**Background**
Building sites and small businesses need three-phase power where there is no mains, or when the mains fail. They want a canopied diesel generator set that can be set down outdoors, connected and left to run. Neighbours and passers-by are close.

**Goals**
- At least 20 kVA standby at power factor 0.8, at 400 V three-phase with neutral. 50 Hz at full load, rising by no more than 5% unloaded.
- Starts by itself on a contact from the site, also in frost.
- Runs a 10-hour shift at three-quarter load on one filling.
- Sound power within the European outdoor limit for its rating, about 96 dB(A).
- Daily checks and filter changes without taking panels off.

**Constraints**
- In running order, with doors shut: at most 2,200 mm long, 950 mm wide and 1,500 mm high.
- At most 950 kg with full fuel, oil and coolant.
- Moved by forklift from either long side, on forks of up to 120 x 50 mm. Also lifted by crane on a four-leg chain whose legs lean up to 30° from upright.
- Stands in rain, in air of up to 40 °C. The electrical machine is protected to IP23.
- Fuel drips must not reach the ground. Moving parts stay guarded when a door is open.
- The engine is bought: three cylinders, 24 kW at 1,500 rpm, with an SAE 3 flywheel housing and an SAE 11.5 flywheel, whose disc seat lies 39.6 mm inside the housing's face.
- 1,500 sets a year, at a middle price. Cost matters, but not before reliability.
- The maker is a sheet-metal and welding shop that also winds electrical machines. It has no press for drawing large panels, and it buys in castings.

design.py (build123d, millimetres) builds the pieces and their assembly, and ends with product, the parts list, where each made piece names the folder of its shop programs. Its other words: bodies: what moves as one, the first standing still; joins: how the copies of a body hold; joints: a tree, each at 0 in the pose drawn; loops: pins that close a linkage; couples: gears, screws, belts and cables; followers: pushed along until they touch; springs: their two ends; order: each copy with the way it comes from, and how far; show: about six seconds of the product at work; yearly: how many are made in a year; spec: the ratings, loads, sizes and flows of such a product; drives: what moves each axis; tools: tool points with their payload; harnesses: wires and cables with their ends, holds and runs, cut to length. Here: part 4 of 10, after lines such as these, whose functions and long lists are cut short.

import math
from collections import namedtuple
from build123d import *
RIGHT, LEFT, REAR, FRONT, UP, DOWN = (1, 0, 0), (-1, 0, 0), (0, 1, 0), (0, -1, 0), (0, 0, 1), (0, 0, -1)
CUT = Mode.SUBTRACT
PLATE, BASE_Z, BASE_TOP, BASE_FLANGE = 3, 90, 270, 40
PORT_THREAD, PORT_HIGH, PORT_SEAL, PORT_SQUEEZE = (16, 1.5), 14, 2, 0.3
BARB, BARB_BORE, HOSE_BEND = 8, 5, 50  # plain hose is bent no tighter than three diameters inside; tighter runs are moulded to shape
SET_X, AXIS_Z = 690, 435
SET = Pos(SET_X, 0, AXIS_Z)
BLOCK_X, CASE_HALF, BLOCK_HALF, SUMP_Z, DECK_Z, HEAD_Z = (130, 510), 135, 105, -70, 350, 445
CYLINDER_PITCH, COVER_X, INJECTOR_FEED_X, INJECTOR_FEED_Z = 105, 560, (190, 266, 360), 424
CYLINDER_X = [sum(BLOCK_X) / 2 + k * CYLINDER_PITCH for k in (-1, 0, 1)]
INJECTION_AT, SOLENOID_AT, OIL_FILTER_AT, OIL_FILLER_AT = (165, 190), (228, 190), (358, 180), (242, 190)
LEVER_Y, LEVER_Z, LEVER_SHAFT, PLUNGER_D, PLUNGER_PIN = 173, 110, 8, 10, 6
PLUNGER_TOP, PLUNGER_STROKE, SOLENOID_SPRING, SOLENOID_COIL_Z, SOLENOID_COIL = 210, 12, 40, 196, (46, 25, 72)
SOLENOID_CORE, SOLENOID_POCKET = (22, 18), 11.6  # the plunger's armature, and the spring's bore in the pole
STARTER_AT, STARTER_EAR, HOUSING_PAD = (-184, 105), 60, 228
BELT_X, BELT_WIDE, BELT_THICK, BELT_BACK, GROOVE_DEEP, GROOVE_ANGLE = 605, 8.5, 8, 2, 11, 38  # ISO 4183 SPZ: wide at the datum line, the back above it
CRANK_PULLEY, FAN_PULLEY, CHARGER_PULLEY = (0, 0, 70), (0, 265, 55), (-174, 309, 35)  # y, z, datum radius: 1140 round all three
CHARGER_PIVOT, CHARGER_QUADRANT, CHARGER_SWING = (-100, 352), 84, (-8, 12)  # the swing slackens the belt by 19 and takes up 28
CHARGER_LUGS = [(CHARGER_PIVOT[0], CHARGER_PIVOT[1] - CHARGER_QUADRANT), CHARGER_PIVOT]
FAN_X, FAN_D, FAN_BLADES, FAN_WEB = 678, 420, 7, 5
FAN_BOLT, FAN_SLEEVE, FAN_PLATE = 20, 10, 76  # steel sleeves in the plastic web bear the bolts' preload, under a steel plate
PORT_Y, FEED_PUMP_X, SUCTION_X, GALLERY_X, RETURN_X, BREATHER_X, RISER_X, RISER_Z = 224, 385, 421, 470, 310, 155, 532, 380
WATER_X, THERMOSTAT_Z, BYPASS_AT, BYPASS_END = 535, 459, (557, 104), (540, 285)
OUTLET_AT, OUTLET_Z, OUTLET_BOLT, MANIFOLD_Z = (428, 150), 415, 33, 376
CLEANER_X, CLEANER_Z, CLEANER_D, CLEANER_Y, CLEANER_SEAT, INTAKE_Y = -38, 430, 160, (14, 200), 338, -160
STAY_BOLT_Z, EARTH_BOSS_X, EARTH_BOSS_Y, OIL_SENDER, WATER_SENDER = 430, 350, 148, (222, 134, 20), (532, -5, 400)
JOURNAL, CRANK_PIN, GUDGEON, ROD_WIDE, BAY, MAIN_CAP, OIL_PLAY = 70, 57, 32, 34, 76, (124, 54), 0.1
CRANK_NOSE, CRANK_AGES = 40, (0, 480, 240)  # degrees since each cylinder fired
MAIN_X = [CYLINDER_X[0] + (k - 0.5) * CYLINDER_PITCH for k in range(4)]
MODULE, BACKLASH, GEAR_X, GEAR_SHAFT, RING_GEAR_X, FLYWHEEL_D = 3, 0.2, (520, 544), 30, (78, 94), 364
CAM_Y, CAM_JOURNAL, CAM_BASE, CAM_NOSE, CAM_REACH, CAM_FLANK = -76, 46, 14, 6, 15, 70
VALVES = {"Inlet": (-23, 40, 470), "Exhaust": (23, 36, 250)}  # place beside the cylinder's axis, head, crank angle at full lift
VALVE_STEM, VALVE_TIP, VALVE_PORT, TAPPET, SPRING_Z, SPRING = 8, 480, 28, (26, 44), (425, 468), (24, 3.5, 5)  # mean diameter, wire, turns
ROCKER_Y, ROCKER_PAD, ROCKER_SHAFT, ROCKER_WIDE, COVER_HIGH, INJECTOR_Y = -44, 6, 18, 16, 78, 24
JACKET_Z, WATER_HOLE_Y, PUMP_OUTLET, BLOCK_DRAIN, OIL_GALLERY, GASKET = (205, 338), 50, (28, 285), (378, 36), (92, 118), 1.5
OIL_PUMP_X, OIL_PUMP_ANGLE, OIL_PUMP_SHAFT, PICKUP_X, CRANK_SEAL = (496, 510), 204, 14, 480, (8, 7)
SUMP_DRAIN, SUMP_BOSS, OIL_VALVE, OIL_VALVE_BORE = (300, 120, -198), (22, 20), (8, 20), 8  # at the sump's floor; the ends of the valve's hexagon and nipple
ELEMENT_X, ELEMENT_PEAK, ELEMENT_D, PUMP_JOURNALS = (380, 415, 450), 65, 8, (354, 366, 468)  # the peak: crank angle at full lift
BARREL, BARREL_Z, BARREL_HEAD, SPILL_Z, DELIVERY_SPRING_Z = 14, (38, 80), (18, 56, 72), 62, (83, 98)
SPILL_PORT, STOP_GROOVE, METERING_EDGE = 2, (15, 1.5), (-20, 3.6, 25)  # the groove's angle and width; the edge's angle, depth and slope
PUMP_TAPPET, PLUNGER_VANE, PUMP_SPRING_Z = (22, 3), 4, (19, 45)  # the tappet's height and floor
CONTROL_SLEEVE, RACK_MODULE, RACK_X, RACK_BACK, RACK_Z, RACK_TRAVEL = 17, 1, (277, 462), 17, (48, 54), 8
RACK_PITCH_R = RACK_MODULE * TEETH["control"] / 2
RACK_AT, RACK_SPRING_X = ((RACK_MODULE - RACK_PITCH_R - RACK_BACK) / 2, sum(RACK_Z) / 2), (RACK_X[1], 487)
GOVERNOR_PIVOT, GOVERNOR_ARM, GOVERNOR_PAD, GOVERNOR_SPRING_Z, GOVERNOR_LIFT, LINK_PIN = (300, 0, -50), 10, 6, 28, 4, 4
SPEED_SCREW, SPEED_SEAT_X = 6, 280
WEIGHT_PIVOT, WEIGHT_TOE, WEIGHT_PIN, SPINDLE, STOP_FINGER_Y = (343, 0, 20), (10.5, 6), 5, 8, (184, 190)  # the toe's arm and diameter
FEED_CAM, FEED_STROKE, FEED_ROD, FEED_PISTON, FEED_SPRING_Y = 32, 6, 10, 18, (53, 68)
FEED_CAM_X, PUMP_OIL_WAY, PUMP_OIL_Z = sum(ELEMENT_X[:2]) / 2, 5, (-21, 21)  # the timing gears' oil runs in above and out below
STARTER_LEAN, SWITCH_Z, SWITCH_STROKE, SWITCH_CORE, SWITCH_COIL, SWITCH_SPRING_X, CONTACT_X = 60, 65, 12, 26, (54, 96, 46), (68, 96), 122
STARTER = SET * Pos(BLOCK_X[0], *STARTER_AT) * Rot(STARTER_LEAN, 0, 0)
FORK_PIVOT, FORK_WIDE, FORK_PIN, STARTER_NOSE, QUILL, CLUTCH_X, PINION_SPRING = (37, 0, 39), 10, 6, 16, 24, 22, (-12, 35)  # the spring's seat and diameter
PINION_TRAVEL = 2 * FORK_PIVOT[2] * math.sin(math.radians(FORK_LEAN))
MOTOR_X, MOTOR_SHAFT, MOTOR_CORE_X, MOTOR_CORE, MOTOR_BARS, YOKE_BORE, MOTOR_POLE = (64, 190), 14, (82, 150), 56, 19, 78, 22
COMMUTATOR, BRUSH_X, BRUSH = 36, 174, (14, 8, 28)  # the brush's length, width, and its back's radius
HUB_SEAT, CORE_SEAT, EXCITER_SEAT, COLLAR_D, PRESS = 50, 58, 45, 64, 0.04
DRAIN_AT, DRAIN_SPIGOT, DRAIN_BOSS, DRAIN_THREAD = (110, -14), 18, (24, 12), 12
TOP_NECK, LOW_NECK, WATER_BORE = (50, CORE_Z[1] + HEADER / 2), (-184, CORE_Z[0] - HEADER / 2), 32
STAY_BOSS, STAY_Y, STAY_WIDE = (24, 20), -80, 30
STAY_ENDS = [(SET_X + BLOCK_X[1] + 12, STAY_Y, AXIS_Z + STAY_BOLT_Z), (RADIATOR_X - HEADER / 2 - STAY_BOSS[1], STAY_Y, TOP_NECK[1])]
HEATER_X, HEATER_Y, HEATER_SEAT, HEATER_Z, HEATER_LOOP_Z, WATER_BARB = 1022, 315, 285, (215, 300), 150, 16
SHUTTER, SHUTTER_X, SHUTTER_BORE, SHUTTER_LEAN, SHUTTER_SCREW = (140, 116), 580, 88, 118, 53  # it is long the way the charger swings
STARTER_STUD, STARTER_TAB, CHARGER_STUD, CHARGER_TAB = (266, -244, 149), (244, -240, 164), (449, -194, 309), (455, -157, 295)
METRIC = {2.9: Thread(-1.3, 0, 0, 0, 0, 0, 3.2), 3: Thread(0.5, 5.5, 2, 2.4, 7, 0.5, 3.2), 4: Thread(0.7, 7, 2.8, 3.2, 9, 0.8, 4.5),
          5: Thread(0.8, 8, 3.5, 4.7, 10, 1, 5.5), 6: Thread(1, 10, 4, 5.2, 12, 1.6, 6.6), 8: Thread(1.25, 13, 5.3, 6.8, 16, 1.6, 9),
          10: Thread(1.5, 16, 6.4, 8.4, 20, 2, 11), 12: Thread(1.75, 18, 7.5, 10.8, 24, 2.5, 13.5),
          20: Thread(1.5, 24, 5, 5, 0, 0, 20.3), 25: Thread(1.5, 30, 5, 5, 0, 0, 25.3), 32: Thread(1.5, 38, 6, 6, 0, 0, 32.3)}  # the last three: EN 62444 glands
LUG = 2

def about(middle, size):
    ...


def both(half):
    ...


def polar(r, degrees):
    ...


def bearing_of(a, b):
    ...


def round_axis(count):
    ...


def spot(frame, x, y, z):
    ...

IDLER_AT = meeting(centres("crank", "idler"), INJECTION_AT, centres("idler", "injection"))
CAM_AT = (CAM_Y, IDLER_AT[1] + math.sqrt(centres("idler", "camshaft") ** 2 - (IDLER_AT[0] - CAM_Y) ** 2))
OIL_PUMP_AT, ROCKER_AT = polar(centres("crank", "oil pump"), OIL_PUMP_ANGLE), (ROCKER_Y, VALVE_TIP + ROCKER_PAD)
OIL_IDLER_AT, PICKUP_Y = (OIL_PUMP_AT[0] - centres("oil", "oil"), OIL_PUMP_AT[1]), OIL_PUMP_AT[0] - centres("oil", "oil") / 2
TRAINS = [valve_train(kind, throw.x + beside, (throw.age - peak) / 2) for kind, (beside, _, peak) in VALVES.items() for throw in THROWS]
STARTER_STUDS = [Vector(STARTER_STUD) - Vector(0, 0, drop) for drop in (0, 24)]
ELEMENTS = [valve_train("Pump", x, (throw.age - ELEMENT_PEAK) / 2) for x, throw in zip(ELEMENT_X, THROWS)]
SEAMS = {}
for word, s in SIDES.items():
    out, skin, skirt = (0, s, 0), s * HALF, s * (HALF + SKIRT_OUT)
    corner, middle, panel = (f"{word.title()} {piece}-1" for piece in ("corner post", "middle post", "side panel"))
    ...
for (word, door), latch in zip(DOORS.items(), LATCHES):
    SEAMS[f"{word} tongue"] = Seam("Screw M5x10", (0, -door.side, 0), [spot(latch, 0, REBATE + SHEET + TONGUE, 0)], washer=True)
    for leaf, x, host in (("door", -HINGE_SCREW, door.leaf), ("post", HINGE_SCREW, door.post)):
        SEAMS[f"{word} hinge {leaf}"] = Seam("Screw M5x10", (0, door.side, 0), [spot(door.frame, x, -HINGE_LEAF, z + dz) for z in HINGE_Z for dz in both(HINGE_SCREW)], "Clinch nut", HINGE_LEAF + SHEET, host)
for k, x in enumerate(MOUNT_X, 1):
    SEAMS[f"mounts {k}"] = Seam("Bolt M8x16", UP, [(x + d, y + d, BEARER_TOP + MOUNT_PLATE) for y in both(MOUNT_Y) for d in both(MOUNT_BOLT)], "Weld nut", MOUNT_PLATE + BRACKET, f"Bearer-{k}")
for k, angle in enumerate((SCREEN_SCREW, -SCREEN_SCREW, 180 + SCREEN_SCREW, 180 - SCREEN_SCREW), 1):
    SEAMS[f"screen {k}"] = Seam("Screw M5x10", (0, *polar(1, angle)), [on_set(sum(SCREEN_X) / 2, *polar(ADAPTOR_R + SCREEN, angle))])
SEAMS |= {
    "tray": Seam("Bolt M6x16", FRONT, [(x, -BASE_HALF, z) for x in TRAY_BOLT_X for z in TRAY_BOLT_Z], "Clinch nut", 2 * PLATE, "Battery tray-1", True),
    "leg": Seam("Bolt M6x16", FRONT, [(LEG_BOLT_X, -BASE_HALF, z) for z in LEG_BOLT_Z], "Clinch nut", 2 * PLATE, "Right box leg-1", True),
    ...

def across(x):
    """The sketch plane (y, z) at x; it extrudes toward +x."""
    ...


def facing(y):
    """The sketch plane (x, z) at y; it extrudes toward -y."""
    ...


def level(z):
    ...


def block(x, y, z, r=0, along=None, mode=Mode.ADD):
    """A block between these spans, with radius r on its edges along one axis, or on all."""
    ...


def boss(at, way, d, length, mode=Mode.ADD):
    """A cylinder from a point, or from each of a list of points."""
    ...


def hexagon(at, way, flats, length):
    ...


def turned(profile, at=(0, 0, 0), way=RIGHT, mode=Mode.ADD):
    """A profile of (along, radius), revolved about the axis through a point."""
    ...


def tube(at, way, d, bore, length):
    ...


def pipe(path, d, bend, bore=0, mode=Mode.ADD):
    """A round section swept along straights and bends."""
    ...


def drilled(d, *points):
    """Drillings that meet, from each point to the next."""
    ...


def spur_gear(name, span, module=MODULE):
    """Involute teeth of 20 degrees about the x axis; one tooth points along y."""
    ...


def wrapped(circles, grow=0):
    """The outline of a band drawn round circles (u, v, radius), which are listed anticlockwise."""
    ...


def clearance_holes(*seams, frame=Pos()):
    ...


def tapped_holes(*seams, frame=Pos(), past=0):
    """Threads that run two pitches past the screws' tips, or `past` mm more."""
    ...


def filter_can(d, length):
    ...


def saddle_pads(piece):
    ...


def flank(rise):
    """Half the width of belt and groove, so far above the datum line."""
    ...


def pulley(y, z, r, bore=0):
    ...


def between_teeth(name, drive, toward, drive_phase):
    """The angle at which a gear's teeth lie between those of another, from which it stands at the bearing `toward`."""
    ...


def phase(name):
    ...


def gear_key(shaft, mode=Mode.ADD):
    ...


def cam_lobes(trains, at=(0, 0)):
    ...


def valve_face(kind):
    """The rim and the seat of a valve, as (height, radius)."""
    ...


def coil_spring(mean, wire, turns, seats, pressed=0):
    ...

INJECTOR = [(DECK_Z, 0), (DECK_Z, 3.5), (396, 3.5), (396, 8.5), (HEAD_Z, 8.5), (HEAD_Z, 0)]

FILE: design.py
def make_oil_pickup():
    x, low = PICKUP_X, SUMP_Z - 95
    with BuildPart() as pickup:
        pipe([(x, PICKUP_Y, SUMP_Z), (x, PICKUP_Y, SUMP_Z - 20), (x - 30, -40, low), (CYLINDER_X[1], 0, low), (CYLINDER_X[1], 0, low - 22)], 16, 16, 12)
        turned([(20, 6), (20, 10), (26, 40), (32, 40), (32, 38), (27.5, 38), (22, 6)], (CYLINDER_X[1], 0, low), DOWN)
    return pickup.part


def make_oil_sump():
    with BuildPart() as sump:
        with BuildSketch(level(SUMP_Z)):
            with Locations((sum(BLOCK_X) / 2, 0)):
                RectangleRounded(356, 240, 35)
        extrude(amount=-140, taper=4)
        fillet(sump.edges().group_by(Axis.Z)[0], 18)
        block(BLOCK_X, both(CASE_HALF + 4), (SUMP_Z - 8, SUMP_Z), 10, Axis.Z)
        hexagon([(150 + 68 * k, y, SUMP_Z - 8) for k in range(6) for y in both(130)], DOWN, 12, 5)
        block(about(OIL_FILLER_AT[0], 86), (90, 226), (-175, -92), 16)
        boss((*OIL_FILLER_AT, -100), UP, 54, 66)
        hexagon((OIL_FILLER_AT[0] - 14, 224, -148), REAR, 19, 10)
        boss(SUMP_DRAIN, FRONT, *SUMP_BOSS)
        pipe([(296, 105, -120), (296, 156, -85), (296, 156, 62)], 9, 20)
        with Locations(Pos(296, 156, 72) * Rot(90, 0, 0)):
            Torus(12, 3)
        with BuildPart(mode=CUT) as room:
            with BuildSketch(level(SUMP_Z)):
                with Locations((sum(BLOCK_X) / 2, 0)):
                    RectangleRounded(346, 230, 30)
            extrude(amount=-135, taper=4)
            fillet(room.edges().group_by(Axis.Z)[0], 13)
            block(about(OIL_FILLER_AT[0], 76), (80, 221), (-170, -97), 11)
            boss((*OIL_FILLER_AT, -110), UP, 44, 80)
        boss(SUMP_DRAIN, FRONT, DRAIN_THREAD, 2 * SUMP_BOSS[1], CUT)
    return sump.part


def make_oil_drain_valve():  # it opens as the drain hose is screwed on in place of the cap; without its poppet
    body, end = OIL_VALVE
    with BuildPart() as drain:
        boss((0, 0, 0), DOWN, DRAIN_THREAD, DRAIN_BOSS[1])
        hexagon((0, 0, 0), UP, 19, body)
        boss((0, 0, body), UP, PORT_THREAD[0], end - body)
        boss((0, 0, end), DOWN, OIL_VALVE_BORE, end + DRAIN_BOSS[1], CUT)
    return drain.part


def make_oil_cap():
    with BuildPart() as cap:
        turned([(-10, 27), (0, 27), (0, 0), (6, 0), (6, 24), (8, 26), (8, 31), (5, 33), (-10, 33)], way=UP)
        with PolarLocations(32, 12):
            boss((0, 0, -10), UP, 6, 14)
    return cap.part


def make_oil_filter():
    with BuildPart() as can:
        filter_can(76, 120)
    return can.part


def gas_ports():  # with the seats of valves, springs and injectors
    boss((140, INTAKE_Y, CLEANER_Z), RIGHT, 42, 300, CUT)
    for x, feed in zip(CYLINDER_X, INJECTOR_FEED_X):
        inlet, exhaust = (x + beside for beside, _, _ in VALVES.values())
        pipe([(inlet, 0, DECK_Z), (inlet, 0, 388), (x, -50, 388), (x, CAM_Y, 388), (x, INTAKE_Y, CLEANER_Z - 4)], VALVE_PORT, 20, mode=CUT)
        pipe([(exhaust, 0, DECK_Z), (exhaust, 0, MANIFOLD_Z), (exhaust, 45, MANIFOLD_Z), (x, 88, MANIFOLD_Z), (x, BLOCK_HALF, MANIFOLD_Z)], VALVE_PORT, 16, mode=CUT)
        turned(INJECTOR, (x, INJECTOR_Y, 0), UP, CUT)
        drilled(3, (feed, BLOCK_HALF + 1, INJECTOR_FEED_Z), (x, INJECTOR_Y + 8, INJECTOR_FEED_Z))
    for train in TRAINS:
        (rim, seat), guide = valve_face(train.kind), (VALVE_STEM + OIL_PLAY) / 2
        turned([(DECK_Z, 0), (DECK_Z, rim[1] + 2.5), seat, (DECK_Z + 9, VALVE_PORT / 2 - 1), (DECK_Z + 9, guide), (SPRING_Z[0], guide), (SPRING_Z[0], 16), (HEAD_Z, 16), (HEAD_Z, 0)],
               (train.x, 0, 0), UP, CUT)
    boss([(train.x, CAM_Y, DECK_Z) for train in TRAINS], UP, 12, HEAD_Z - DECK_Z, CUT)


def make_cylinder_head():
    water, outlet = (WATER_X, TOP_NECK[0]), TOP_NECK[1] - AXIS_Z
    elbow = [(*water, 480), (*water, outlet), (600, water[1], outlet)]
    bypass = [(538, 78, 425), (538, 78, 466), (*BYPASS_AT, 466), (*BYPASS_AT, 420)]
    with BuildPart() as head:
        block(BLOCK_X, both(BLOCK_HALF), (DECK_Z, HEAD_Z), 2, Axis.Z)
        turned([(140, 0), (140, 25), (170, 25), (176, 32), (440, 32), (452, 22), (452, 0)], (0, INTAKE_Y, CLEANER_Z))  # intake manifold
        for x in CYLINDER_X:
            pipe([(x, INTAKE_Y, CLEANER_Z - 4), (x, -85, 392)], 40, 0)
        block((500, 560), (-5, 90), (DECK_Z + 12, 440), 12)
        turned([(425, 0), (425, 24), (452, 24), (452, 32), (466, 32), (466, 25), (490, 21), (490, 0)], (*water, 0), UP)
        pipe(elbow, WATER_BORE, 26)
        pipe([*bypass[:3], (*BYPASS_AT, 442)], 21, 14)
        boss(bypass[-1], UP, WATER_BARB, 24)
        boss((RISER_X, 80, RISER_Z), REAR, 20, 50)
        boss((RISER_X, 130, RISER_Z), REAR, WATER_BARB, 22)
        for x in (BLOCK_X[0] + 2, BLOCK_X[1] - 10):  # lifting lugs
            block((x, x + 8), (-70, -14), (HEAD_Z - 30, HEAD_Z + 70), 22, Axis.X)
            boss((x, -42, HEAD_Z + 42), RIGHT, 28, 8, CUT)
        hexagon([(x, y, HEAD_Z) for x in MAIN_X[1:3] for y in (-72, 14)] + [(x, 88, HEAD_Z) for x in (MAIN_X[0] + 24, *MAIN_X[1:3], MAIN_X[3] - 24)], UP, 18, 10)  # head bolts
        gas_ports()
        # The coolant rises from the block into a gallery over the exhaust ports, and leaves by thermostat, bypass and heater
        boss([(x, WATER_HOLE_Y, DECK_Z) for x in MAIN_X], UP, 14, 20, CUT)
        for x in MAIN_X:
            block(about(x, 18), (-92, 70), (DECK_Z + 11, 414), 6, mode=CUT)
        block((145, 525), (38, 80), (396, 418), 5, mode=CUT)
        block((514, 554), (3, 84), (370, 432), 6, mode=CUT)
        turned([(420, 0), (420, 18), (434, 21), (THERMOSTAT_Z, 21), (THERMOSTAT_Z, 23), (THERMOSTAT_Z + 1.5, 23), (THERMOSTAT_Z + 1.5, 20), (484, 14), (484, 0)], (*water, 0), UP, CUT)
        pipe(elbow, WATER_BORE - 6, 26, mode=CUT)
        pipe(bypass, WATER_BARB - 6, 14, mode=CUT)
        boss(WATER_SENDER, REAR, 12, 12, CUT)
        boss((RISER_X, 70, RISER_Z), REAR, WATER_BARB - 5, 90, CUT)
        boss((BLOCK_X[1], STAY_Y, STAY_BOLT_Z), RIGHT, 20, STAY_ENDS[0][0] - SET_X - BLOCK_X[1])  # for the radiator's stay
        tapped_holes("shield stays", "stay head", frame=SET)
        saddle_pads("Cylinder head")
    return head.part


def make_rocker_cover():
    middle, size = (sum(BLOCK_X) / 2, -20), (336, 156)
    with BuildPart() as cover:
        block(about(middle[0], size[0] + 14), about(middle[1], size[1] + 14), (HEAD_Z, HEAD_Z + 6), 36, Axis.Z)
        for wall, mode in ((0, Mode.ADD), (2, CUT)):
            with BuildPart(mode=mode) as dome:
                with BuildSketch(level(HEAD_Z)):
                    with Locations(middle):
                        RectangleRounded(size[0] - 2 * wall, size[1] - 2 * wall, 30 - wall)
                extrude(amount=COVER_HIGH - wall, taper=5)
                fillet(dome.edges().group_by(Axis.Z)[-1], 18 - wall)
        hexagon([(x, ROCKER_Y, HEAD_Z + COVER_HIGH) for x in CYLINDER_X], UP, 16, 9)
    return cover.part

def make_timing_case():  # with the water pump
    x, gears, pump = BLOCK_X[1], [(0, 0, 80), (*INJECTION_AT, 72), (*CAM_AT, 72), (*OIL_IDLER_AT, 36)], (0, *FAN_PULLEY[:2])
    inlet = [(WATER_X, -25, 259), (WATER_X, LOW_NECK[0], 215), (WATER_X, LOW_NECK[0], 150)]
    with BuildPart() as case:
        with BuildSketch(across(x)):
            add(wrapped(gears))
        extrude(amount=COVER_X - x)
        fillet(case.edges().group_by(Axis.X)[-1], 12)
        with BuildSketch(across(x + 12)):
            add(wrapped(gears, 7))
        extrude(amount=12)
        turned([(0, 0), (0, 52), (4, 50), (7, 36), (7, 0)], (COVER_X, *INJECTION_AT))
        hexagon([(x + 24, INJECTION_AT[0] + u, INJECTION_AT[1] + v) for u, v in (polar(72, a) for a in range(-40, 121, 40))], RIGHT, 12, 16)
        with BuildSketch(across(x + 4)):  # the gears' room
            add(wrapped(gears, -6))
        extrude(amount=COVER_X - x - 12, mode=CUT)
        turned([(x, 0), (x, 22), (GEAR_X[0] - OIL_PLAY, 22), (GEAR_X[0] - OIL_PLAY, GEAR_SHAFT / 2), (GEAR_X[1] + OIL_PLAY, GEAR_SHAFT / 2), (GEAR_X[1] + OIL_PLAY, 22),
                (COVER_X - 4, 22), (COVER_X - 4, 0)], (0, *IDLER_AT))
        turned([(x, 0), (x, 56), (562, 56), (574, 30), (BELT_X - 11.1, 26), (BELT_X - 11.1, 0)], pump)
        pipe(inlet, WATER_BORE, 30)
        boss((BYPASS_END[0], 40, BYPASS_END[1]), REAR, WATER_BARB, 38)
        with BuildSketch(across(COVER_X - 18)):
            add(wrapped([(*CHARGER_LUGS[0], 10), (-20, 280, 25), (*CHARGER_LUGS[1], 10)]))
        extrude(amount=18)
        turned([(x, 0), (x, 49), (520, 49), (520, 28), (522, 28), (522, 40), (552, 40), (552, 10.05), (560, 10.05), (560, 14), (570, 14), (570, 10.05), (BELT_X, 10.05), (BELT_X, 0)], pump, mode=CUT)
        pipe(inlet, WATER_BORE - 8, 30, mode=CUT)
        boss((BYPASS_END[0], 20, BYPASS_END[1]), REAR, WATER_BARB - 6, 60, CUT)
        boss((x, 0, 0), RIGHT, CRANK_NOSE + OIL_PLAY, COVER_X - x, CUT)
        boss((COVER_X, 0, 0), LEFT, CRANK_NOSE + 2 * CRANK_SEAL[0], CRANK_SEAL[1], CUT)
        boss((x, *OIL_PUMP_AT), RIGHT, OIL_PUMP_SHAFT + OIL_PLAY, 5, CUT)
        boss([(x, *CAM_AT), (x, *INJECTION_AT)], RIGHT, GEAR_SHAFT + 1, 5, CUT)
        boss([(x, INJECTION_AT[0], INJECTION_AT[1] + z) for z in PUMP_OIL_Z], RIGHT, PUMP_OIL_WAY, 5, CUT)
        tapped_holes("charger", frame=SET)
    return case.part


def make_fan_pulley():  # with the water pump's shaft and impeller
    with BuildPart() as hub:
        pulley(*FAN_PULLEY)
        turned([(511, 0), (511, 20), (513, 20), (518, 10), (560.1, 10), (560.1, 13.9), (569.9, 13.9), (569.9, 10), (BELT_X, 10), (BELT_X, 26),
                (FAN_X - 18, 26), (FAN_X - 16, 38), (FAN_X, 38), (FAN_X, 12), (FAN_X + FAN_WEB, 12), (FAN_X + FAN_WEB, 0)], (0, *FAN_PULLEY[:2]))
        with Locations(*[Pos(0, *FAN_PULLEY[:2]) * turn for turn in round_axis(6)]):
            block((511, 519), (3, 6), (5, 38))
        tapped_holes("fan", frame=SET)
    return hub.part


def banjo(x, y, z):
    """A union that stands out from y, with its barb downward."""
    boss((x, y, z), REAR, 19, PORT_Y + 9 - y)
    hexagon((x, PORT_Y + 9, z), REAR, 15, 6)
    boss((x, PORT_Y, z), DOWN, BARB, 30)


def make_feed_pump():  # with a priming knob; without its two disc valves
    face, z, inlet = 210, 168, INJECTION_AT[1]
    with BuildPart() as pump:
        boss((FEED_PUMP_X, face, z), REAR, 52, 26)
        boss((FEED_CAM_X, face, inlet), REAR, FEED_PISTON + 6, 26)
        turned([(185, 0), (185, 8), (215, 8), (215, 11.5), (228, 11.5), (231, 8), (231, 0)], (FEED_PUMP_X - 10, PORT_Y, 0), UP)
        boss((FEED_PUMP_X, PORT_Y, 150), DOWN, BARB, 30)
        banjo(SUCTION_X, face, inlet)
        pipe([(FEED_PUMP_X, PORT_Y, z), (SUCTION_X, PORT_Y, inlet)], 14, 0)
        boss((FEED_PUMP_X, face + 6, z), REAR, 32, 15, CUT)
        boss((FEED_CAM_X, *INJECTION_AT), REAR, FEED_PISTON + OIL_PLAY, FEED_SPRING_Y[1], CUT)
        drilled(BARB_BORE, (FEED_CAM_X, PORT_Y, inlet), (FEED_PUMP_X, PORT_Y, z))
        drilled(BARB_BORE, (SUCTION_X, PORT_Y, 158), (SUCTION_X, PORT_Y, inlet), (FEED_PUMP_X, PORT_Y, z), (FEED_PUMP_X, PORT_Y, 120))
    return pump.part


def make_feed_piston():  # with its push rod
    crown = FEED_SPRING_Y[0]
    with BuildPart() as piston:
        boss((FEED_CAM_X, FEED_CAM / 2, 0), REAR, FEED_ROD, crown - FEED_CAM / 2)
        boss((FEED_CAM_X, crown, 0), FRONT, FEED_PISTON, 4)
    return piston.part


def make_feed_spring():  # 26 long when free
    return coil_spring(14, 1.5, 4, FEED_SPRING_Y)


def pump_rooms():  # for camshaft, governor, elements and rack
    (head, low, high), (back, rear, front), play = BARREL_HEAD, PUMP_JOURNALS, OIL_PLAY / 2
    steps = [(0, TAPPET[0] / 2 + play), (PUMP_SPRING_Z[1], CONTROL_SLEEVE / 2 + play), (RACK_Z[0] - play, RACK_PITCH_R + 2), (RACK_Z[1] + play, BARREL / 2),
             (low, head / 2), (SPILL_Z - 4, head / 2 + 3), (SPILL_Z + 4, head / 2), (high, BARREL / 2), (BARREL_Z[1], 6), (DELIVERY_SPRING_Z[1], 0)]
    with BuildPart(mode=Mode.PRIVATE) as rooms:
        block((RACK_X[0], 336), both(41), both(62), 14)
        boss((back - OIL_PLAY, 0, 0), LEFT, 70, 40)
        boss((back - 1, 0, 0), RIGHT, GEAR_SHAFT + OIL_PLAY, GEAR_X[0] - back)
        boss((rear, 0, 0), RIGHT, 48, front - rear)
        boss([(front, 0, z) for z in PUMP_OIL_Z], RIGHT, PUMP_OIL_WAY, GEAR_X[0] - front)
        boss((rear, 0, PUMP_OIL_Z[0]), LEFT, PUMP_OIL_WAY, 20)
        boss((FEED_CAM_X, 0, 0), REAR, FEED_ROD + OIL_PLAY, 46)
        block((RACK_X[0], RACK_X[1] + RACK_TRAVEL), (-RACK_BACK - play, RACK_MODULE - RACK_PITCH_R + play), (RACK_Z[0] - play, RACK_Z[1] + play))
        boss((RACK_SPRING_X[0], *RACK_AT), RIGHT, 5.8, RACK_SPRING_X[1] - RACK_SPRING_X[0])
        for x in ELEMENT_X:
            turned([(0, 0), *[(z, r) for (start, r), (end, _) in zip(steps, steps[1:]) for z in (start, end)], steps[-1]], (x, 0, 0), UP)
            boss((x, 0, SPILL_Z), REAR, 4, 25)
        arm = GOVERNOR_ARM / 2 + OIL_PLAY
        turned([(-45, 0), (-45, 5), (-arm, 5), (-arm, FORK_PIN / 2), (arm, FORK_PIN / 2), (arm, 5), (45, 5), (45, 0)], GOVERNOR_PIVOT, REAR, CUT)
    with Locations((0, *INJECTION_AT)):
        add(rooms.part, mode=CUT)
    block((RETURN_X - 8, RETURN_X + 8), (STOP_FINGER_Y[0] - OIL_PLAY, STOP_FINGER_Y[1] + OIL_PLAY), (LEVER_Z - 8, LEVER_Z + 22), mode=CUT)


def make_injection_pump():  # the housing, with its pipes; without the overflow valve in the return banjo
    (y, z), gallery = INJECTION_AT, INJECTION_AT[1] + SPILL_Z
    overflow = [(RETURN_X, PORT_Y, 108), (RETURN_X, PORT_Y, 275), (352, 190, 275), (352, 190, gallery + 1)]
    with BuildPart() as pump:
        block((335, 492), (122, 210), (135, 266), 12)
        block((272, 340), (118, 212), (122, 258), 20)
        turned([(485, 0), (485, 40), (498, 40), (498, 50), (BLOCK_X[1], 50), (BLOCK_X[1], 0)], (0, y, z))
        block((395, 455), (205, 215), (205, 250), 6, Axis.Y)
        hexagon([(x, 215, 228) for x in (405, 445)] + [(x, 212, v) for x in (296, 318) for v in (150, 232)], REAR, 10, 5)
        banjo(GALLERY_X, 190, gallery)
        banjo(RETURN_X, 190, 104)
        block(about(RETURN_X, 24), (LEVER_Y + 7.1, 204), (96, 130), 5)
        boss((RETURN_X, LEVER_Y, LEVER_Z), REAR, LEVER_SHAFT + 0.1, 22.1, CUT)
        pipe(overflow, 6, 10)
        for x, injector in zip(ELEMENT_X, INJECTOR_FEED_X):
            line = [(x, y, 280), (x, y, 322), (x - 12, 204, 338), (injector, 204, INJECTOR_FEED_Z), (injector, BLOCK_HALF, INJECTOR_FEED_Z)]
            hexagon((x, y, 264), UP, 19, 34)
            pipe(line, 6, 12)
            hexagon(line[-1], REAR, 19, 40)
            pipe(line, 2, 12, mode=CUT)
        turned([(160, 0), (160, 7), (186, 7), (186, 10), (204, 10), (208, 6), (208, 0)], (286, 212, 0), UP)  # the governor's cap
        hexagon((338, 213, 226), RIGHT, 13, 8)  # the fuel stop's screw
        boss((338, 213, 226), RIGHT, 8, 24)
        boss((RACK_X[0], y, z + GOVERNOR_SPRING_Z), LEFT, SPEED_SCREW, 5, CUT)
        pump_rooms()
        drilled(BARB_BORE, (GALLERY_X, PORT_Y, 220), (GALLERY_X, PORT_Y, gallery), (GALLERY_X, 190, gallery), (352, 190, gallery))
        pipe(overflow, 4, 10, mode=CUT)
        boss((RETURN_X, PORT_Y, 110), DOWN, BARB_BORE, 40, CUT)
    return pump.part


def make_pump_camshaft():  # with the feed pump's eccentric, the flyweights' carrier and the gear's nut
    (back, rear, front), (pivot, _, r), journal = PUMP_JOURNALS, WEIGHT_PIVOT, GEAR_SHAFT / 2
    with BuildPart() as shaft:
        turned([(320, 0), (320, SPINDLE / 2), (back - 4, SPINDLE / 2), (back - 4, r + 7), (back - 2 * OIL_PLAY, r + 7), (back - 2 * OIL_PLAY, journal), (rear, journal), (rear, 11),
                (front - 4, 11), (front - 4, journal + 3), (front - OIL_PLAY, journal + 3), (front - OIL_PLAY, journal), (GEAR_X[1], journal), (GEAR_X[1], 0)])
        cam_lobes(ELEMENTS)
        boss((FEED_CAM_X - 3.5, 0, FEED_STROKE / 2), RIGHT, FEED_CAM, 7)
        with BuildPart(mode=Mode.PRIVATE) as ears:
            block((pivot - 4, back - 1), both(9), about(r, 8), 3, Axis.Y)
            block((pivot - 4, back), both(GOVERNOR_ARM / 2 + OIL_PLAY), about(r, 8), mode=CUT)
            boss((pivot, -9, r), REAR, WEIGHT_PIN, 18)
        with Locations(*round_axis(2)):
            add(ears.part)
        with Locations(Rot(phase("injection"), 0, 0)):
            gear_key(GEAR_SHAFT)
        hexagon((GEAR_X[1], 0, 0), RIGHT, 36, 7)
    return shaft.part


def make_pump_tappet():
    high, floor = PUMP_TAPPET
    with BuildPart() as tappet:
        boss((0, 0, 0), UP, TAPPET[0], high)
        boss((0, 0, floor), UP, TAPPET[0] - 2.5, high, CUT)
    return tappet.part


def make_pump_plunger():  # from the tappet's foot; turned to stop, with its upright groove before the spill port
    floor, plate, top, r = PUMP_TAPPET[1], PUMP_SPRING_Z[0] - CAM_BASE, SPILL_Z - CAM_BASE - 2, ELEMENT_D / 2
    with BuildPart() as plunger:
        boss((0, 0, floor), UP, TAPPET[0] - 2.5, plate - floor)
        boss((0, 0, floor), UP, ELEMENT_D, top - floor)
        block(both(CONTROL_SLEEVE / 2 - 0.5), about(0, PLUNGER_VANE), (13, 16))
        with Locations(Rot(0, 0, STOP_GROOVE[0])):
            block(about(0, STOP_GROOVE[1]), about(r, 3), (top - 10, top), mode=CUT)
        turn, depth, slope = METERING_EDGE
        with Locations(Rot(0, 0, turn) * Pos(0, r, top - depth) * Rot(0, slope, 0)):  # it ends the delivery: none to 1.8 of rack, rising evenly to 60 mm3 at 8
            block(both(6), both(1.2), both(1), mode=CUT)
    return plunger.part


def plunger_spring(rise):  # 36 long when free
    return coil_spring(20.4, 2.5, 4, PUMP_SPRING_Z, rise)


def make_pump_barrel():  # with the delivery valve's seat
    (foot, top), (head, low, high), r, bore = BARREL_Z, BARREL_HEAD, BARREL / 2, (ELEMENT_D + OIL_PLAY) / 2
    with BuildPart() as barrel:
        turned([(foot, bore), (foot, r), (low, r), (low, head / 2), (high, head / 2), (high, r), (top, r), (top, 4), (top - 1.5, 2.5), (high - 2, 2.5), (high - 2, bore)], way=UP)
        boss((0, 0, SPILL_Z), REAR, SPILL_PORT, head, CUT)
    return barrel.part


def make_delivery_valve():
    seat, back = BARREL_Z[1], DELIVERY_SPRING_Z[0]
    with BuildPart() as poppet:
        turned([(seat - 9, 0), (seat - 9, 2.45), (seat - 1.55, 2.45), (seat + 1, 5), (back, 5), (back, 3), (back + 3, 3), (back + 3, 0)], way=UP)
        with PolarLocations(2.5, 3):
            boss((0, 0, seat - 9), UP, 3, 6, CUT)
    return poppet.part


def make_delivery_spring():  # 19 long when free
    return coil_spring(8, 1.2, 4, DELIVERY_SPRING_Z)


def make_control_sleeve():  # its slots turn the plunger by the vane
    foot = CAM_BASE + 13
    with BuildPart() as sleeve:
        with BuildPart(mode=Mode.PRIVATE) as pinion:
            spur_gear("control", RACK_Z, RACK_MODULE)
        add(pinion.part, rotation=(0, -90, 0))
        boss((0, 0, foot), UP, CONTROL_SLEEVE, RACK_Z[0] - foot)
        boss((0, 0, 0), UP, BARREL + OIL_PLAY, RACK_Z[1], CUT)
        block(both(CONTROL_SLEEVE), about(0, PLUNGER_VANE + OIL_PLAY), (foot, BARREL_Z[0]), mode=CUT)
    return sleeve.part


def make_control_rack():  # at stop; more fuel lies toward the gear
    pitch, tip, root = math.pi * RACK_MODULE, RACK_MODULE - RACK_PITCH_R, -1.25 * RACK_MODULE - RACK_PITCH_R
    half_gap = lambda y: (pitch / 2 + BACKLASH) / 2 + (y + RACK_PITCH_R) * math.tan(math.radians(20))
    with BuildPart() as rack:
        block(RACK_X, (-RACK_BACK, tip), RACK_Z)
        with BuildSketch(level(RACK_Z[0])):
            with Locations(*[(x + k * pitch, 0) for x in ELEMENT_X for k in range(-5, 3)]):
                Polygon((-half_gap(root), root), (half_gap(root), root), (half_gap(tip), tip), (-half_gap(tip), tip), align=None)
        extrude(amount=RACK_Z[1] - RACK_Z[0], mode=CUT)
        boss((GOVERNOR_PIVOT[0] + (GOVERNOR_ARM + LINK_PIN) / 2, tip, RACK_AT[1]), REAR, LINK_PIN, GOVERNOR_ARM / 2 - tip)
    return rack.part


def make_rack_spring():  # it keeps the rack on the governor's lever, and puts it to stop if that fails; 32 long when free
    return coil_spring(5, 0.3, 8, RACK_SPRING_X)


def make_governor_lever():  # from its pivot; the spring pushes it toward more fuel, thrust sleeve and stop finger toward less
    axis, pin = -GOVERNOR_PIVOT[2], RACK_AT[1] - GOVERNOR_PIVOT[2]
    with BuildPart() as lever:
        with BuildSketch(facing(0)):
            Circle(FORK_PIN + 1)
            Rectangle(GOVERNOR_ARM, pin + 5, align=(Align.CENTER, Align.MIN))
            with Locations((0, axis)):
                Circle(GOVERNOR_PAD)
            Circle((FORK_PIN + OIL_PLAY) / 2, mode=CUT)
        extrude(amount=GOVERNOR_ARM / 2, both=True)
        turned([(-2, 0), (-2, 8), (0, 8), (0, 4.5), (3, 4), (3, 0)], (-GOVERNOR_ARM / 2, 0, axis + GOVERNOR_SPRING_Z), LEFT)
    return lever.part


def make_governor_spring():  # 45.5 long when free: it balances the flyweights at 750 rpm of the pump at full load, 780 at none
    return coil_spring(13, 0.8, 7, (SPEED_SEAT_X, GOVERNOR_PIVOT[0] - GOVERNOR_ARM / 2))


def make_speed_screw():  # with its lock nut; it is the governor spring's seat, and sets the frequency by about 1 Hz a turn
    seat, r = SPEED_SEAT_X, SPEED_SCREW / 2
    with BuildPart() as screw:
        turned([(262, 0), (262, r), (seat - 1, r), (seat - 1, 8), (seat, 8), (seat, 5), (seat + 3, 4.5), (seat + 3, 0)], (0, 0, GOVERNOR_SPRING_Z))
        hexagon((272, 0, GOVERNOR_SPRING_Z), LEFT, METRIC[SPEED_SCREW].flats, METRIC[SPEED_SCREW].nut)
    return screw.part


def make_thrust_sleeve():  # the flyweights' toes lie in its groove
    nose, end = GOVERNOR_PIVOT[0] + GOVERNOR_PAD + GOVERNOR_LIFT, PUMP_JOURNALS[0] - 4
    (near, far), bore = about(WEIGHT_PIVOT[0], WEIGHT_TOE[1] + OIL_PLAY), (SPINDLE + OIL_PLAY) / 2
    with BuildPart() as sleeve:
        turned([(nose, 0), (nose, 7), (near - 3, 7), (near - 3, 11), (near, 11), (near, 6), (far, 6), (far, 11), (end, 11), (end, bore), (nose + 6, bore), (nose + 6, 0)])
    return sleeve.part


def make_flyweight():  # from its pivot
    arm, toe = WEIGHT_TOE
    with BuildPart() as weight:
        with BuildSketch(facing(0)):
            Circle(WEIGHT_PIN)
            Polygon((-1.5, -arm), (1.5, -arm), (2.5, 3), (-8, 3), (-8, -3), (-2.5, -3), align=None)
            with Locations((0, -arm)):
                Circle(toe / 2)
            Circle((WEIGHT_PIN + OIL_PLAY) / 2, mode=CUT)
        extrude(amount=GOVERNOR_ARM / 2, both=True)
        block((-19, -6), both(12), (-7, 5), 2, Axis.X)
    return weight.part


def make_exhaust_manifold():
    z = MANIFOLD_Z
    with BuildPart() as manifold:
        block((185, 468), about(OUTLET_AT[1], 58), about(z, 50), 16)
        for x in CYLINDER_X:
            boss((x, BLOCK_HALF, z), REAR, 40, 35)
            block(about(x, 78), (BLOCK_HALF, BLOCK_HALF + 10), about(z, 44), 14, Axis.Y)
        boss((*OUTLET_AT, z), UP, 56, OUTLET_Z - z)
        block(about(OUTLET_AT[0], 86), about(OUTLET_AT[1], 86), (OUTLET_Z - 13, OUTLET_Z), 10, Axis.Z)
        block((190, 463), about(OUTLET_AT[1], 48), about(z, 40), 11, mode=CUT)
        boss([(x, BLOCK_HALF, z) for x in CYLINDER_X], REAR, VALVE_PORT, 40, CUT)
        boss((*OUTLET_AT, OUTLET_Z), DOWN, 44, 40, CUT)
        tapped_holes("exhaust", frame=SET)
    return manifold.part


def make_engine_sender():  # oil pressure, coolant temperature
    with BuildPart() as sender:
        hexagon((0, 0, 0), UP, 22, 10)
        turned([(10, 0), (10, 10), (28, 10), (30, 7), (38, 7), (38, 0)], way=UP)
    return sender.part


def make_stop_solenoid():
    x, y = SOLENOID_AT
    with BuildPart() as solenoid:
        turned([(136, 0), (136, 7), (138, 13), (150, 16), (156, 13), (164, 17), (172, 14), (186, 18), (188, 26), (274, 26), (274, 28), (282, 28), (282, 0)], (x, y, 0), UP)
        tube((x, y, 218), UP, 57, 40, 24)
        block(about(x, 26), (BLOCK_HALF, y - 20), (214, 246))
        block((173, 250), (BLOCK_HALF, BLOCK_HALF + 6), (196, 264), 6, Axis.Y)
        boss((x, y, LEVER_Z), UP, PLUNGER_D + 0.1, PLUNGER_TOP + PLUNGER_STROKE - LEVER_Z, CUT)
        boss((x, y, PLUNGER_TOP + PLUNGER_STROKE), DOWN, SOLENOID_CORE[0] + 0.4, SOLENOID_CORE[1] + PLUNGER_STROKE, CUT)
        boss((x, y, PLUNGER_TOP), UP, SOLENOID_POCKET, SOLENOID_SPRING, CUT)
        with Locations((x, y, SOLENOID_COIL_Z)):
            add(make_solenoid_coil(), mode=CUT)
        boss((x - 16, y, 282), DOWN, 4, 16, CUT)  # for the coil's leads
        clearance_holes("solenoid", frame=SET)
    return solenoid.part


def make_solenoid_coil():  # the pull and hold windings
    with BuildPart(mode=Mode.PRIVATE) as coil:
        tube((0, 0, 0), UP, *SOLENOID_COIL)
    return coil.part


def make_solenoid_spring():  # 57 long when free: 26 N at stop, where the governor's spring asks 20, and 44 N pulled in
    return coil_spring(10, 1.2, 14, (0, SOLENOID_SPRING))


def make_solenoid_plunger():  # pulled in to run; the spring in the case puts it out to stop
    x, y = SOLENOID_AT
    with BuildPart() as plunger:
        boss((x, y, PLUNGER_TOP), DOWN, PLUNGER_D, PLUNGER_TOP - LEVER_Z + 10)
        boss((x, y, PLUNGER_TOP), DOWN, *SOLENOID_CORE)
        boss((x, y, LEVER_Z), FRONT, PLUNGER_PIN, y - LEVER_Y + 11)
    return plunger.part


def make_stop_lever():  # of the injection pump
    x = SOLENOID_AT[0]
    with BuildPart() as lever:
        boss((x - 18, LEVER_Y, LEVER_Z), RIGHT, 11, RETURN_X - x + 18)
        hexagon([(x + d, LEVER_Y, LEVER_Z) for d in (-12, 22)], RIGHT, 17, 22)
        boss((RETURN_X, LEVER_Y - 7, LEVER_Z), REAR, 18, 14)
        boss((RETURN_X, LEVER_Y, LEVER_Z), REAR, LEVER_SHAFT, 22)
        finger = GOVERNOR_PIVOT[0] + (GOVERNOR_ARM + LEVER_SHAFT) / 2
        block((finger - 3, finger + 6), STOP_FINGER_Y, (LEVER_Z - 6, LEVER_Z + 55), 3, Axis.Y)  # inside, it holds the governor's lever at stop
        boss((finger, STOP_FINGER_Y[1], LEVER_Z + 50), FRONT, LEVER_SHAFT, 30)
        with BuildSketch(facing(LEVER_Y)):
            with Locations((x, LEVER_Z)):
                SlotCenterToCenter(4, PLUNGER_PIN + 0.1)
        extrude(amount=12, both=True, mode=CUT)
    return lever.part


def make_solenoid_boots():
    with BuildPart() as boots:
        boss((0, 0, 0), UP, 46, 5)
        for x, y in ((6, 12), (8, -12), (-12, 0)):
            turned([(0, 0), (0, 10.5), (20, 10), (26, 6), (26, 0)], (x, y, 2), UP)
            turned([(0, 0), (0, 7), (18, 6.5), (30, 4), (30, 0)], (x, y, 15), (-1, y / 20, 0))
    return boots.part


def starter_rooms():  # with the poles, the fork's pin and the two contacts left standing
    (start, end), (coil_from, coil_to, coil_d), play = MOTOR_X, SWITCH_COIL, OIL_PLAY / 2
    wall, shaft, brush_gear = CLUTCH_X - PINION_TRAVEL - OIL_PLAY, MOTOR_SHAFT / 2 + play, BRUSH_X - 10
    with BuildPart(mode=Mode.PRIVATE) as rooms:
        turned([(-STARTER_NOSE, 0), (-STARTER_NOSE, QUILL / 2 + play), (wall, QUILL / 2 + play), (wall, 33), (start - 6, 33), (start - 6, shaft), (start, shaft), (start, YOKE_BORE / 2),
                (brush_gear, YOKE_BORE / 2), (brush_gear, COMMUTATOR / 2 + 2), (end, COMMUTATOR / 2 + 2), (end, shaft), (end + 14, shaft), (end + 14, 0)])
        with Locations(*round_axis(4)):
            block(MOTOR_CORE_X, about(0, MOTOR_POLE), (MOTOR_POLE, YOKE_BORE), mode=CUT)
            block(about(BRUSH_X, BRUSH[0]), about(0, BRUSH[1]), (MOTOR_SHAFT, YOKE_BORE / 2))
        tube((PINION_SPRING[0], 0, 0), RIGHT, PINION_SPRING[1] + 3, PINION_SPRING[1] - 3, wall - PINION_SPRING[0])
        boss((start, 0, 0), RIGHT, MOTOR_CORE + 1, brush_gear - start)
        block((20, coil_from - 2), both(FORK_WIDE / 2 + OIL_PLAY), (0, SWITCH_Z + 10))
        turned([(coil_from - 10, 0), (coil_from - 10, SWITCH_CORE / 2 + play), (coil_from, SWITCH_CORE / 2 + play), (coil_from, coil_d / 2), (coil_to, coil_d / 2), (coil_to, 3 + play),
                (coil_to + 8, 3 + play), (coil_to + 8, 22), (CONTACT_X + 2, 22), (CONTACT_X + 2, 0)], (0, 0, SWITCH_Z))
        boss([(CONTACT_X, *spot(STARTER.inverse() * SET, *stud)[1:]) for stud in STARTER_STUDS], RIGHT, 12, 2, CUT)
        boss(Vector(FORK_PIVOT) - (0, FORK_WIDE, 0), REAR, FORK_PIN, 2 * FORK_WIDE, CUT)
    with Locations(SET.inverse() * STARTER):
        add(rooms.part, mode=CUT)


def make_starter():  # the case
    x, (y, z) = BLOCK_X[0], STARTER_AT
    with BuildPart() as starter:
        with BuildSketch(across(x)):
            add(wrapped([(y, z - STARTER_EAR, 14), (y + 1, z, 45), (y, z + STARTER_EAR, 14), (y - 1, z, 45)]))
        extrude(amount=10)
        turned([(0, 0), (0, 40), (50, 40), (54, 44), (185, 44), (200, 34), (200, 16), (208, 14), (208, 0)], (x, y, z))
        turned([(14, 0), (14, 22), (22, 27), (125, 27), (130, 22), (130, 0)], spot(SET.inverse() * STARTER, 0, 0, SWITCH_Z))
        with Locations(SET.inverse() * STARTER):
            block((15, 58), both(14), (0, SWITCH_Z), 4, Axis.Z)
        boss((x, y, z), LEFT, 44, STARTER_NOSE)
        hexagon(STARTER_STUDS, LEFT, 13, 8)
        boss(STARTER_STUDS, RIGHT, 8, 14)
        hexagon(STARTER_STUDS[1] + Vector(LUG, 0, 0), RIGHT, 13, 6.5)
        starter_rooms()
        clearance_holes("starter", frame=SET)
    return starter.part


def splines(grow=0, mode=Mode.ADD):
    with Locations(*round_axis(6)):
        block((CLUTCH_X + 2 - grow, MOTOR_X[0] - 6 - OIL_PLAY), both(1.5 + grow), (MOTOR_SHAFT / 2 - 1, MOTOR_SHAFT / 2 + 2 + grow), mode=mode)


def motor_bars(mode=Mode.ADD):
    with Locations(*round_axis(MOTOR_BARS)):
        block(MOTOR_CORE_X, both(1.3), (MOTOR_CORE / 2 - 10, MOTOR_CORE / 2 - 1.5), mode=mode)


def make_starter_armature():  # shaft and core
    (start, end), (near, far) = MOTOR_X, MOTOR_CORE_X
    with BuildPart() as armature:
        boss((end + 13, 0, 0), LEFT, MOTOR_SHAFT, end + 41)
        boss((start + OIL_PLAY, 0, 0), RIGHT, MOTOR_SHAFT + 4, end - start - 2 * OIL_PLAY)
        boss((near, 0, 0), RIGHT, MOTOR_CORE, far - near)
        motor_bars(CUT)
        splines()
    return armature.part


def make_starter_winding():  # the armature's bars, their heads and the commutator
    (near, far), r, hub = MOTOR_CORE_X, MOTOR_CORE / 2 - 1, MOTOR_SHAFT / 2 + 2
    with BuildPart() as winding:
        turned([(near, r - 10), (near, r), (near - 10, r), (near - 13, r - 3), (near - 13, r - 10)])
        motor_bars()
        turned([(far, r - 10), (far, r), (far + 12, r), (far + 12, COMMUTATOR / 2), (BRUSH_X + 11, COMMUTATOR / 2), (BRUSH_X + 11, hub), (far + 8, hub)])
    return winding.part


def make_starter_field_coil():
    near, far = MOTOR_CORE_X
    with BuildPart() as coil:
        tube((near - 10, 0, 0), RIGHT, YOKE_BORE, MOTOR_CORE + 6, far - near + 20)
        block((near - 10, far + 10), about(0, MOTOR_POLE + 20), (0, YOKE_BORE), 10, Axis.Z, Mode.INTERSECT)
        block(MOTOR_CORE_X, about(0, MOTOR_POLE), (0, YOKE_BORE), mode=CUT)
    return coil.part


def make_starter_brush():
    with BuildPart() as brush:
        block(about(BRUSH_X, BRUSH[0]), about(0, BRUSH[1]), (0, BRUSH[2]))
        boss((0, 0, 0), RIGHT, COMMUTATOR + OIL_PLAY, MOTOR_X[1], CUT)
    return brush.part


def make_brush_spring():  # 14 long when free
    return coil_spring(6, 0.8, 4, (BRUSH[2], YOKE_BORE / 2))


def make_starter_pinion():  # with its sealed roller clutch; drawn back from the ring gear
    face, back, heel = RING_GEAR_X[1] + 4 - BLOCK_X[0], -STARTER_NOSE - OIL_PLAY, FORK_PIVOT[0] + (PINION_TRAVEL - FORK_PIN) / 2
    with BuildPart() as pinion:
        with BuildPart(mode=Mode.PRIVATE) as teeth:
            spur_gear("starter", (face, back))
        add(teeth.part, rotation=(between_teeth("starter", "ring", bearing_of((0, 0), STARTER_AT), 0) - STARTER_LEAN, 0, 0))
        turned([(back, 0), (back, QUILL / 2), (CLUTCH_X, QUILL / 2), (CLUTCH_X, 24), (heel, 24), (heel, 14), (heel + 10, 14), (heel + 10, 0)])
        boss((face, 0, 0), RIGHT, MOTOR_SHAFT + OIL_PLAY, MOTOR_X[1], CUT)
        splines(OIL_PLAY / 2, CUT)
    return pinion.part


def make_pinion_spring():  # it keeps the pinion out of mesh; 46 long when free
    return coil_spring(PINION_SPRING[1], 2, 3, (PINION_SPRING[0], CLUTCH_X))


def make_starter_fork():  # from its pivot
    below, above = FORK_PIVOT[2], SWITCH_Z - FORK_PIVOT[2]
    with BuildPart() as fork:
        tube((-4, 0, -below), RIGHT, 60, 52, 8)
        block(both(4), both(30), (-2 * below, -below - 4), mode=CUT)
        for side in both(1):
            boss((0, 16 * side, -below), (0, side, 0), FORK_PIN, 12)
        with BuildSketch(facing(0)):
            Polygon((-4, -12), (4, -12), (6, 0), (4.5, above + 6), (-4.5, above + 6), (-6, 0), align=None)
            Circle((FORK_PIN + OIL_PLAY) / 2, mode=CUT)
            with Locations((0, above)):
                SlotCenterToCenter(3, LINK_PIN + OIL_PLAY, rotation=90, mode=CUT)
        extrude(amount=FORK_WIDE / 2, both=True)
        block(both(6), both(1.5 + OIL_PLAY), (above - 8, above + 6), mode=CUT)
    return fork.part


def make_starter_plunger():  # it pulls the fork, and at the end of its stroke its disc bridges the two contacts
    pin, face, disc = FORK_PIVOT[0] - SWITCH_STROKE / 2, SWITCH_COIL[1] - SWITCH_STROKE, CONTACT_X - SWITCH_STROKE
    back, seat = SWITCH_COIL[0] - 10, SWITCH_SPRING_X[0]
    with BuildPart() as plunger:
        turned([(back, 0), (back, SWITCH_CORE / 2), (face, SWITCH_CORE / 2), (face, 7.5), (seat, 7.5), (seat, 3), (disc - 3, 3), (disc - 3, 19), (disc, 19), (disc, 0)])
        block((pin - 5, back), both(1.5), both(4))
        boss((pin, -FORK_WIDE / 2, 0), REAR, LINK_PIN, FORK_WIDE)
    return plunger.part


def make_starter_pull_coil():
    start, end, d = SWITCH_COIL
    with BuildPart() as coil:
        tube((start, 0, 0), RIGHT, d, SWITCH_CORE + OIL_PLAY, end - start)
    return coil.part


def make_starter_return_spring():  # 38 long when free
    return coil_spring(12, 1.2, 6, SWITCH_SPRING_X)


def make_charging_alternator():  # it swings on its upper bolt to tension the belt, and the lower bolt clamps its slotted quadrant
    y, z, _ = CHARGER_PULLEY
    slack, middle, tight = (Vector(CHARGER_PIVOT) + Vector(polar(CHARGER_QUADRANT, swing - 90)) for swing in (CHARGER_SWING[0], 0, CHARGER_SWING[1]))
    quadrant = Edge.make_three_point_arc(slack, middle, tight)
    with BuildPart() as case:
        turned([(455, 0), (455, 44), (470, 56), (505, 56), (505, 58), (535, 58), (535, 56), (574, 56), (586, 30), (BELT_X - 11.1, 22), (BELT_X - 11.1, 0)], (0, y, z))
        with BuildSketch(across(COVER_X)):
            add(wrapped([(y, z, 40), (slack.X, slack.Y, 14), (tight.X, tight.Y - 1, 12), (*CHARGER_PIVOT, 12)]))
            SlotArc(quadrant, METRIC[8].clear, mode=CUT)
            with Locations(CHARGER_PIVOT):
                Circle(METRIC[8].clear / 2, mode=CUT)
        extrude(amount=12)
        with Locations(*[Pos(0, y, z) * turn for turn in round_axis(12)]):
            block((474, 500), both(4), (50, 60), mode=CUT)
        boss([(SHUTTER_X, y, z - AXIS_Z) for _, y, z in SEAMS["shutter"].spots], LEFT, 10, 16)
        tapped_holes("shutter", frame=SET)
        boss(CHARGER_STUD, RIGHT, 14, 8)
        boss(CHARGER_STUD, LEFT, 6, 12)
        hexagon(Vector(CHARGER_STUD) - Vector(LUG, 0, 0), LEFT, 10, 5)
        turned([(560, 0), (560, 12), (570, 12), (570, 8.55), (BELT_X, 8.55), (BELT_X, 0)], (0, y, z), mode=CUT)
    return case.part


def make_charging_pulley():
    with BuildPart() as rotor:
        pulley(*CHARGER_PULLEY)
        turned([(560.1, 0), (560.1, 11.9), (569.9, 11.9), (569.9, 8.5), (BELT_X, 8.5), (BELT_X, 0)], (0, *CHARGER_PULLEY[:2]))
        hexagon((BELT_X, *CHARGER_PULLEY[:2]), RIGHT, 22, 14)
    return rotor.part


def make_fan_belt():  # it wedges on the grooves' flanks, 3 clear of their floors
    wheels, inside = [CRANK_PULLEY, FAN_PULLEY, CHARGER_PULLEY], BELT_BACK - BELT_THICK
    datum = (across(BELT_X) * wrapped(wheels)).wire()
    with BuildPart() as belt:
        for run in datum.edges():
            outward = (run % 0).cross(Vector(RIGHT))
            outward *= math.copysign(1, outward.dot(run @ 0))
            with BuildSketch(Plane(run @ 0, x_dir=outward, z_dir=run % 0)):
                Polygon((inside, -flank(inside)), (BELT_BACK, -flank(BELT_BACK)), (BELT_BACK, flank(BELT_BACK)), (inside, flank(inside)), align=None)
            sweep(path=run)
    return belt.part


def make_cooling_fan():
    with BuildPart() as fan:
        with BuildPart(mode=Mode.PRIVATE) as blade:
            for r, chord, pitch in ((55, 52, 42), (140, 88, 30), (FAN_D / 2 - 4, 88, 24)):
                with BuildSketch(level(r)):
                    with Locations((24, 0)):
                        Rectangle(3.5, chord, rotation=pitch)
            loft(ruled=True)
        boss((0, 0, 0), RIGHT, 136, 46)
        with Locations(*round_axis(FAN_BLADES)):
            add(blade.part)
        boss((FAN_WEB, 0, 0), RIGHT, 126, 46, CUT)
        boss((0, 0, 0), RIGHT, 24.2, FAN_WEB, CUT)
        boss([(0, y, z) for y in both(FAN_BOLT) for z in both(FAN_BOLT)], RIGHT, FAN_SLEEVE, FAN_WEB, CUT)
    return fan.part

def make_hub_sleeve():
    return plain_sleeve(FAN_SLEEVE + PRESS, METRIC[6].clear, FAN_WEB)


def make_hub_plate():
    with BuildPart() as plate:
        with BuildSketch(across(0)):
            Circle(FAN_PLATE / 2)
            Circle(12.5, mode=CUT)
            with GridLocations(2 * FAN_BOLT, 2 * FAN_BOLT, 2, 2):
                Circle(METRIC[6].clear / 2, mode=CUT)
        extrude(amount=PLATE)
    return plate.part
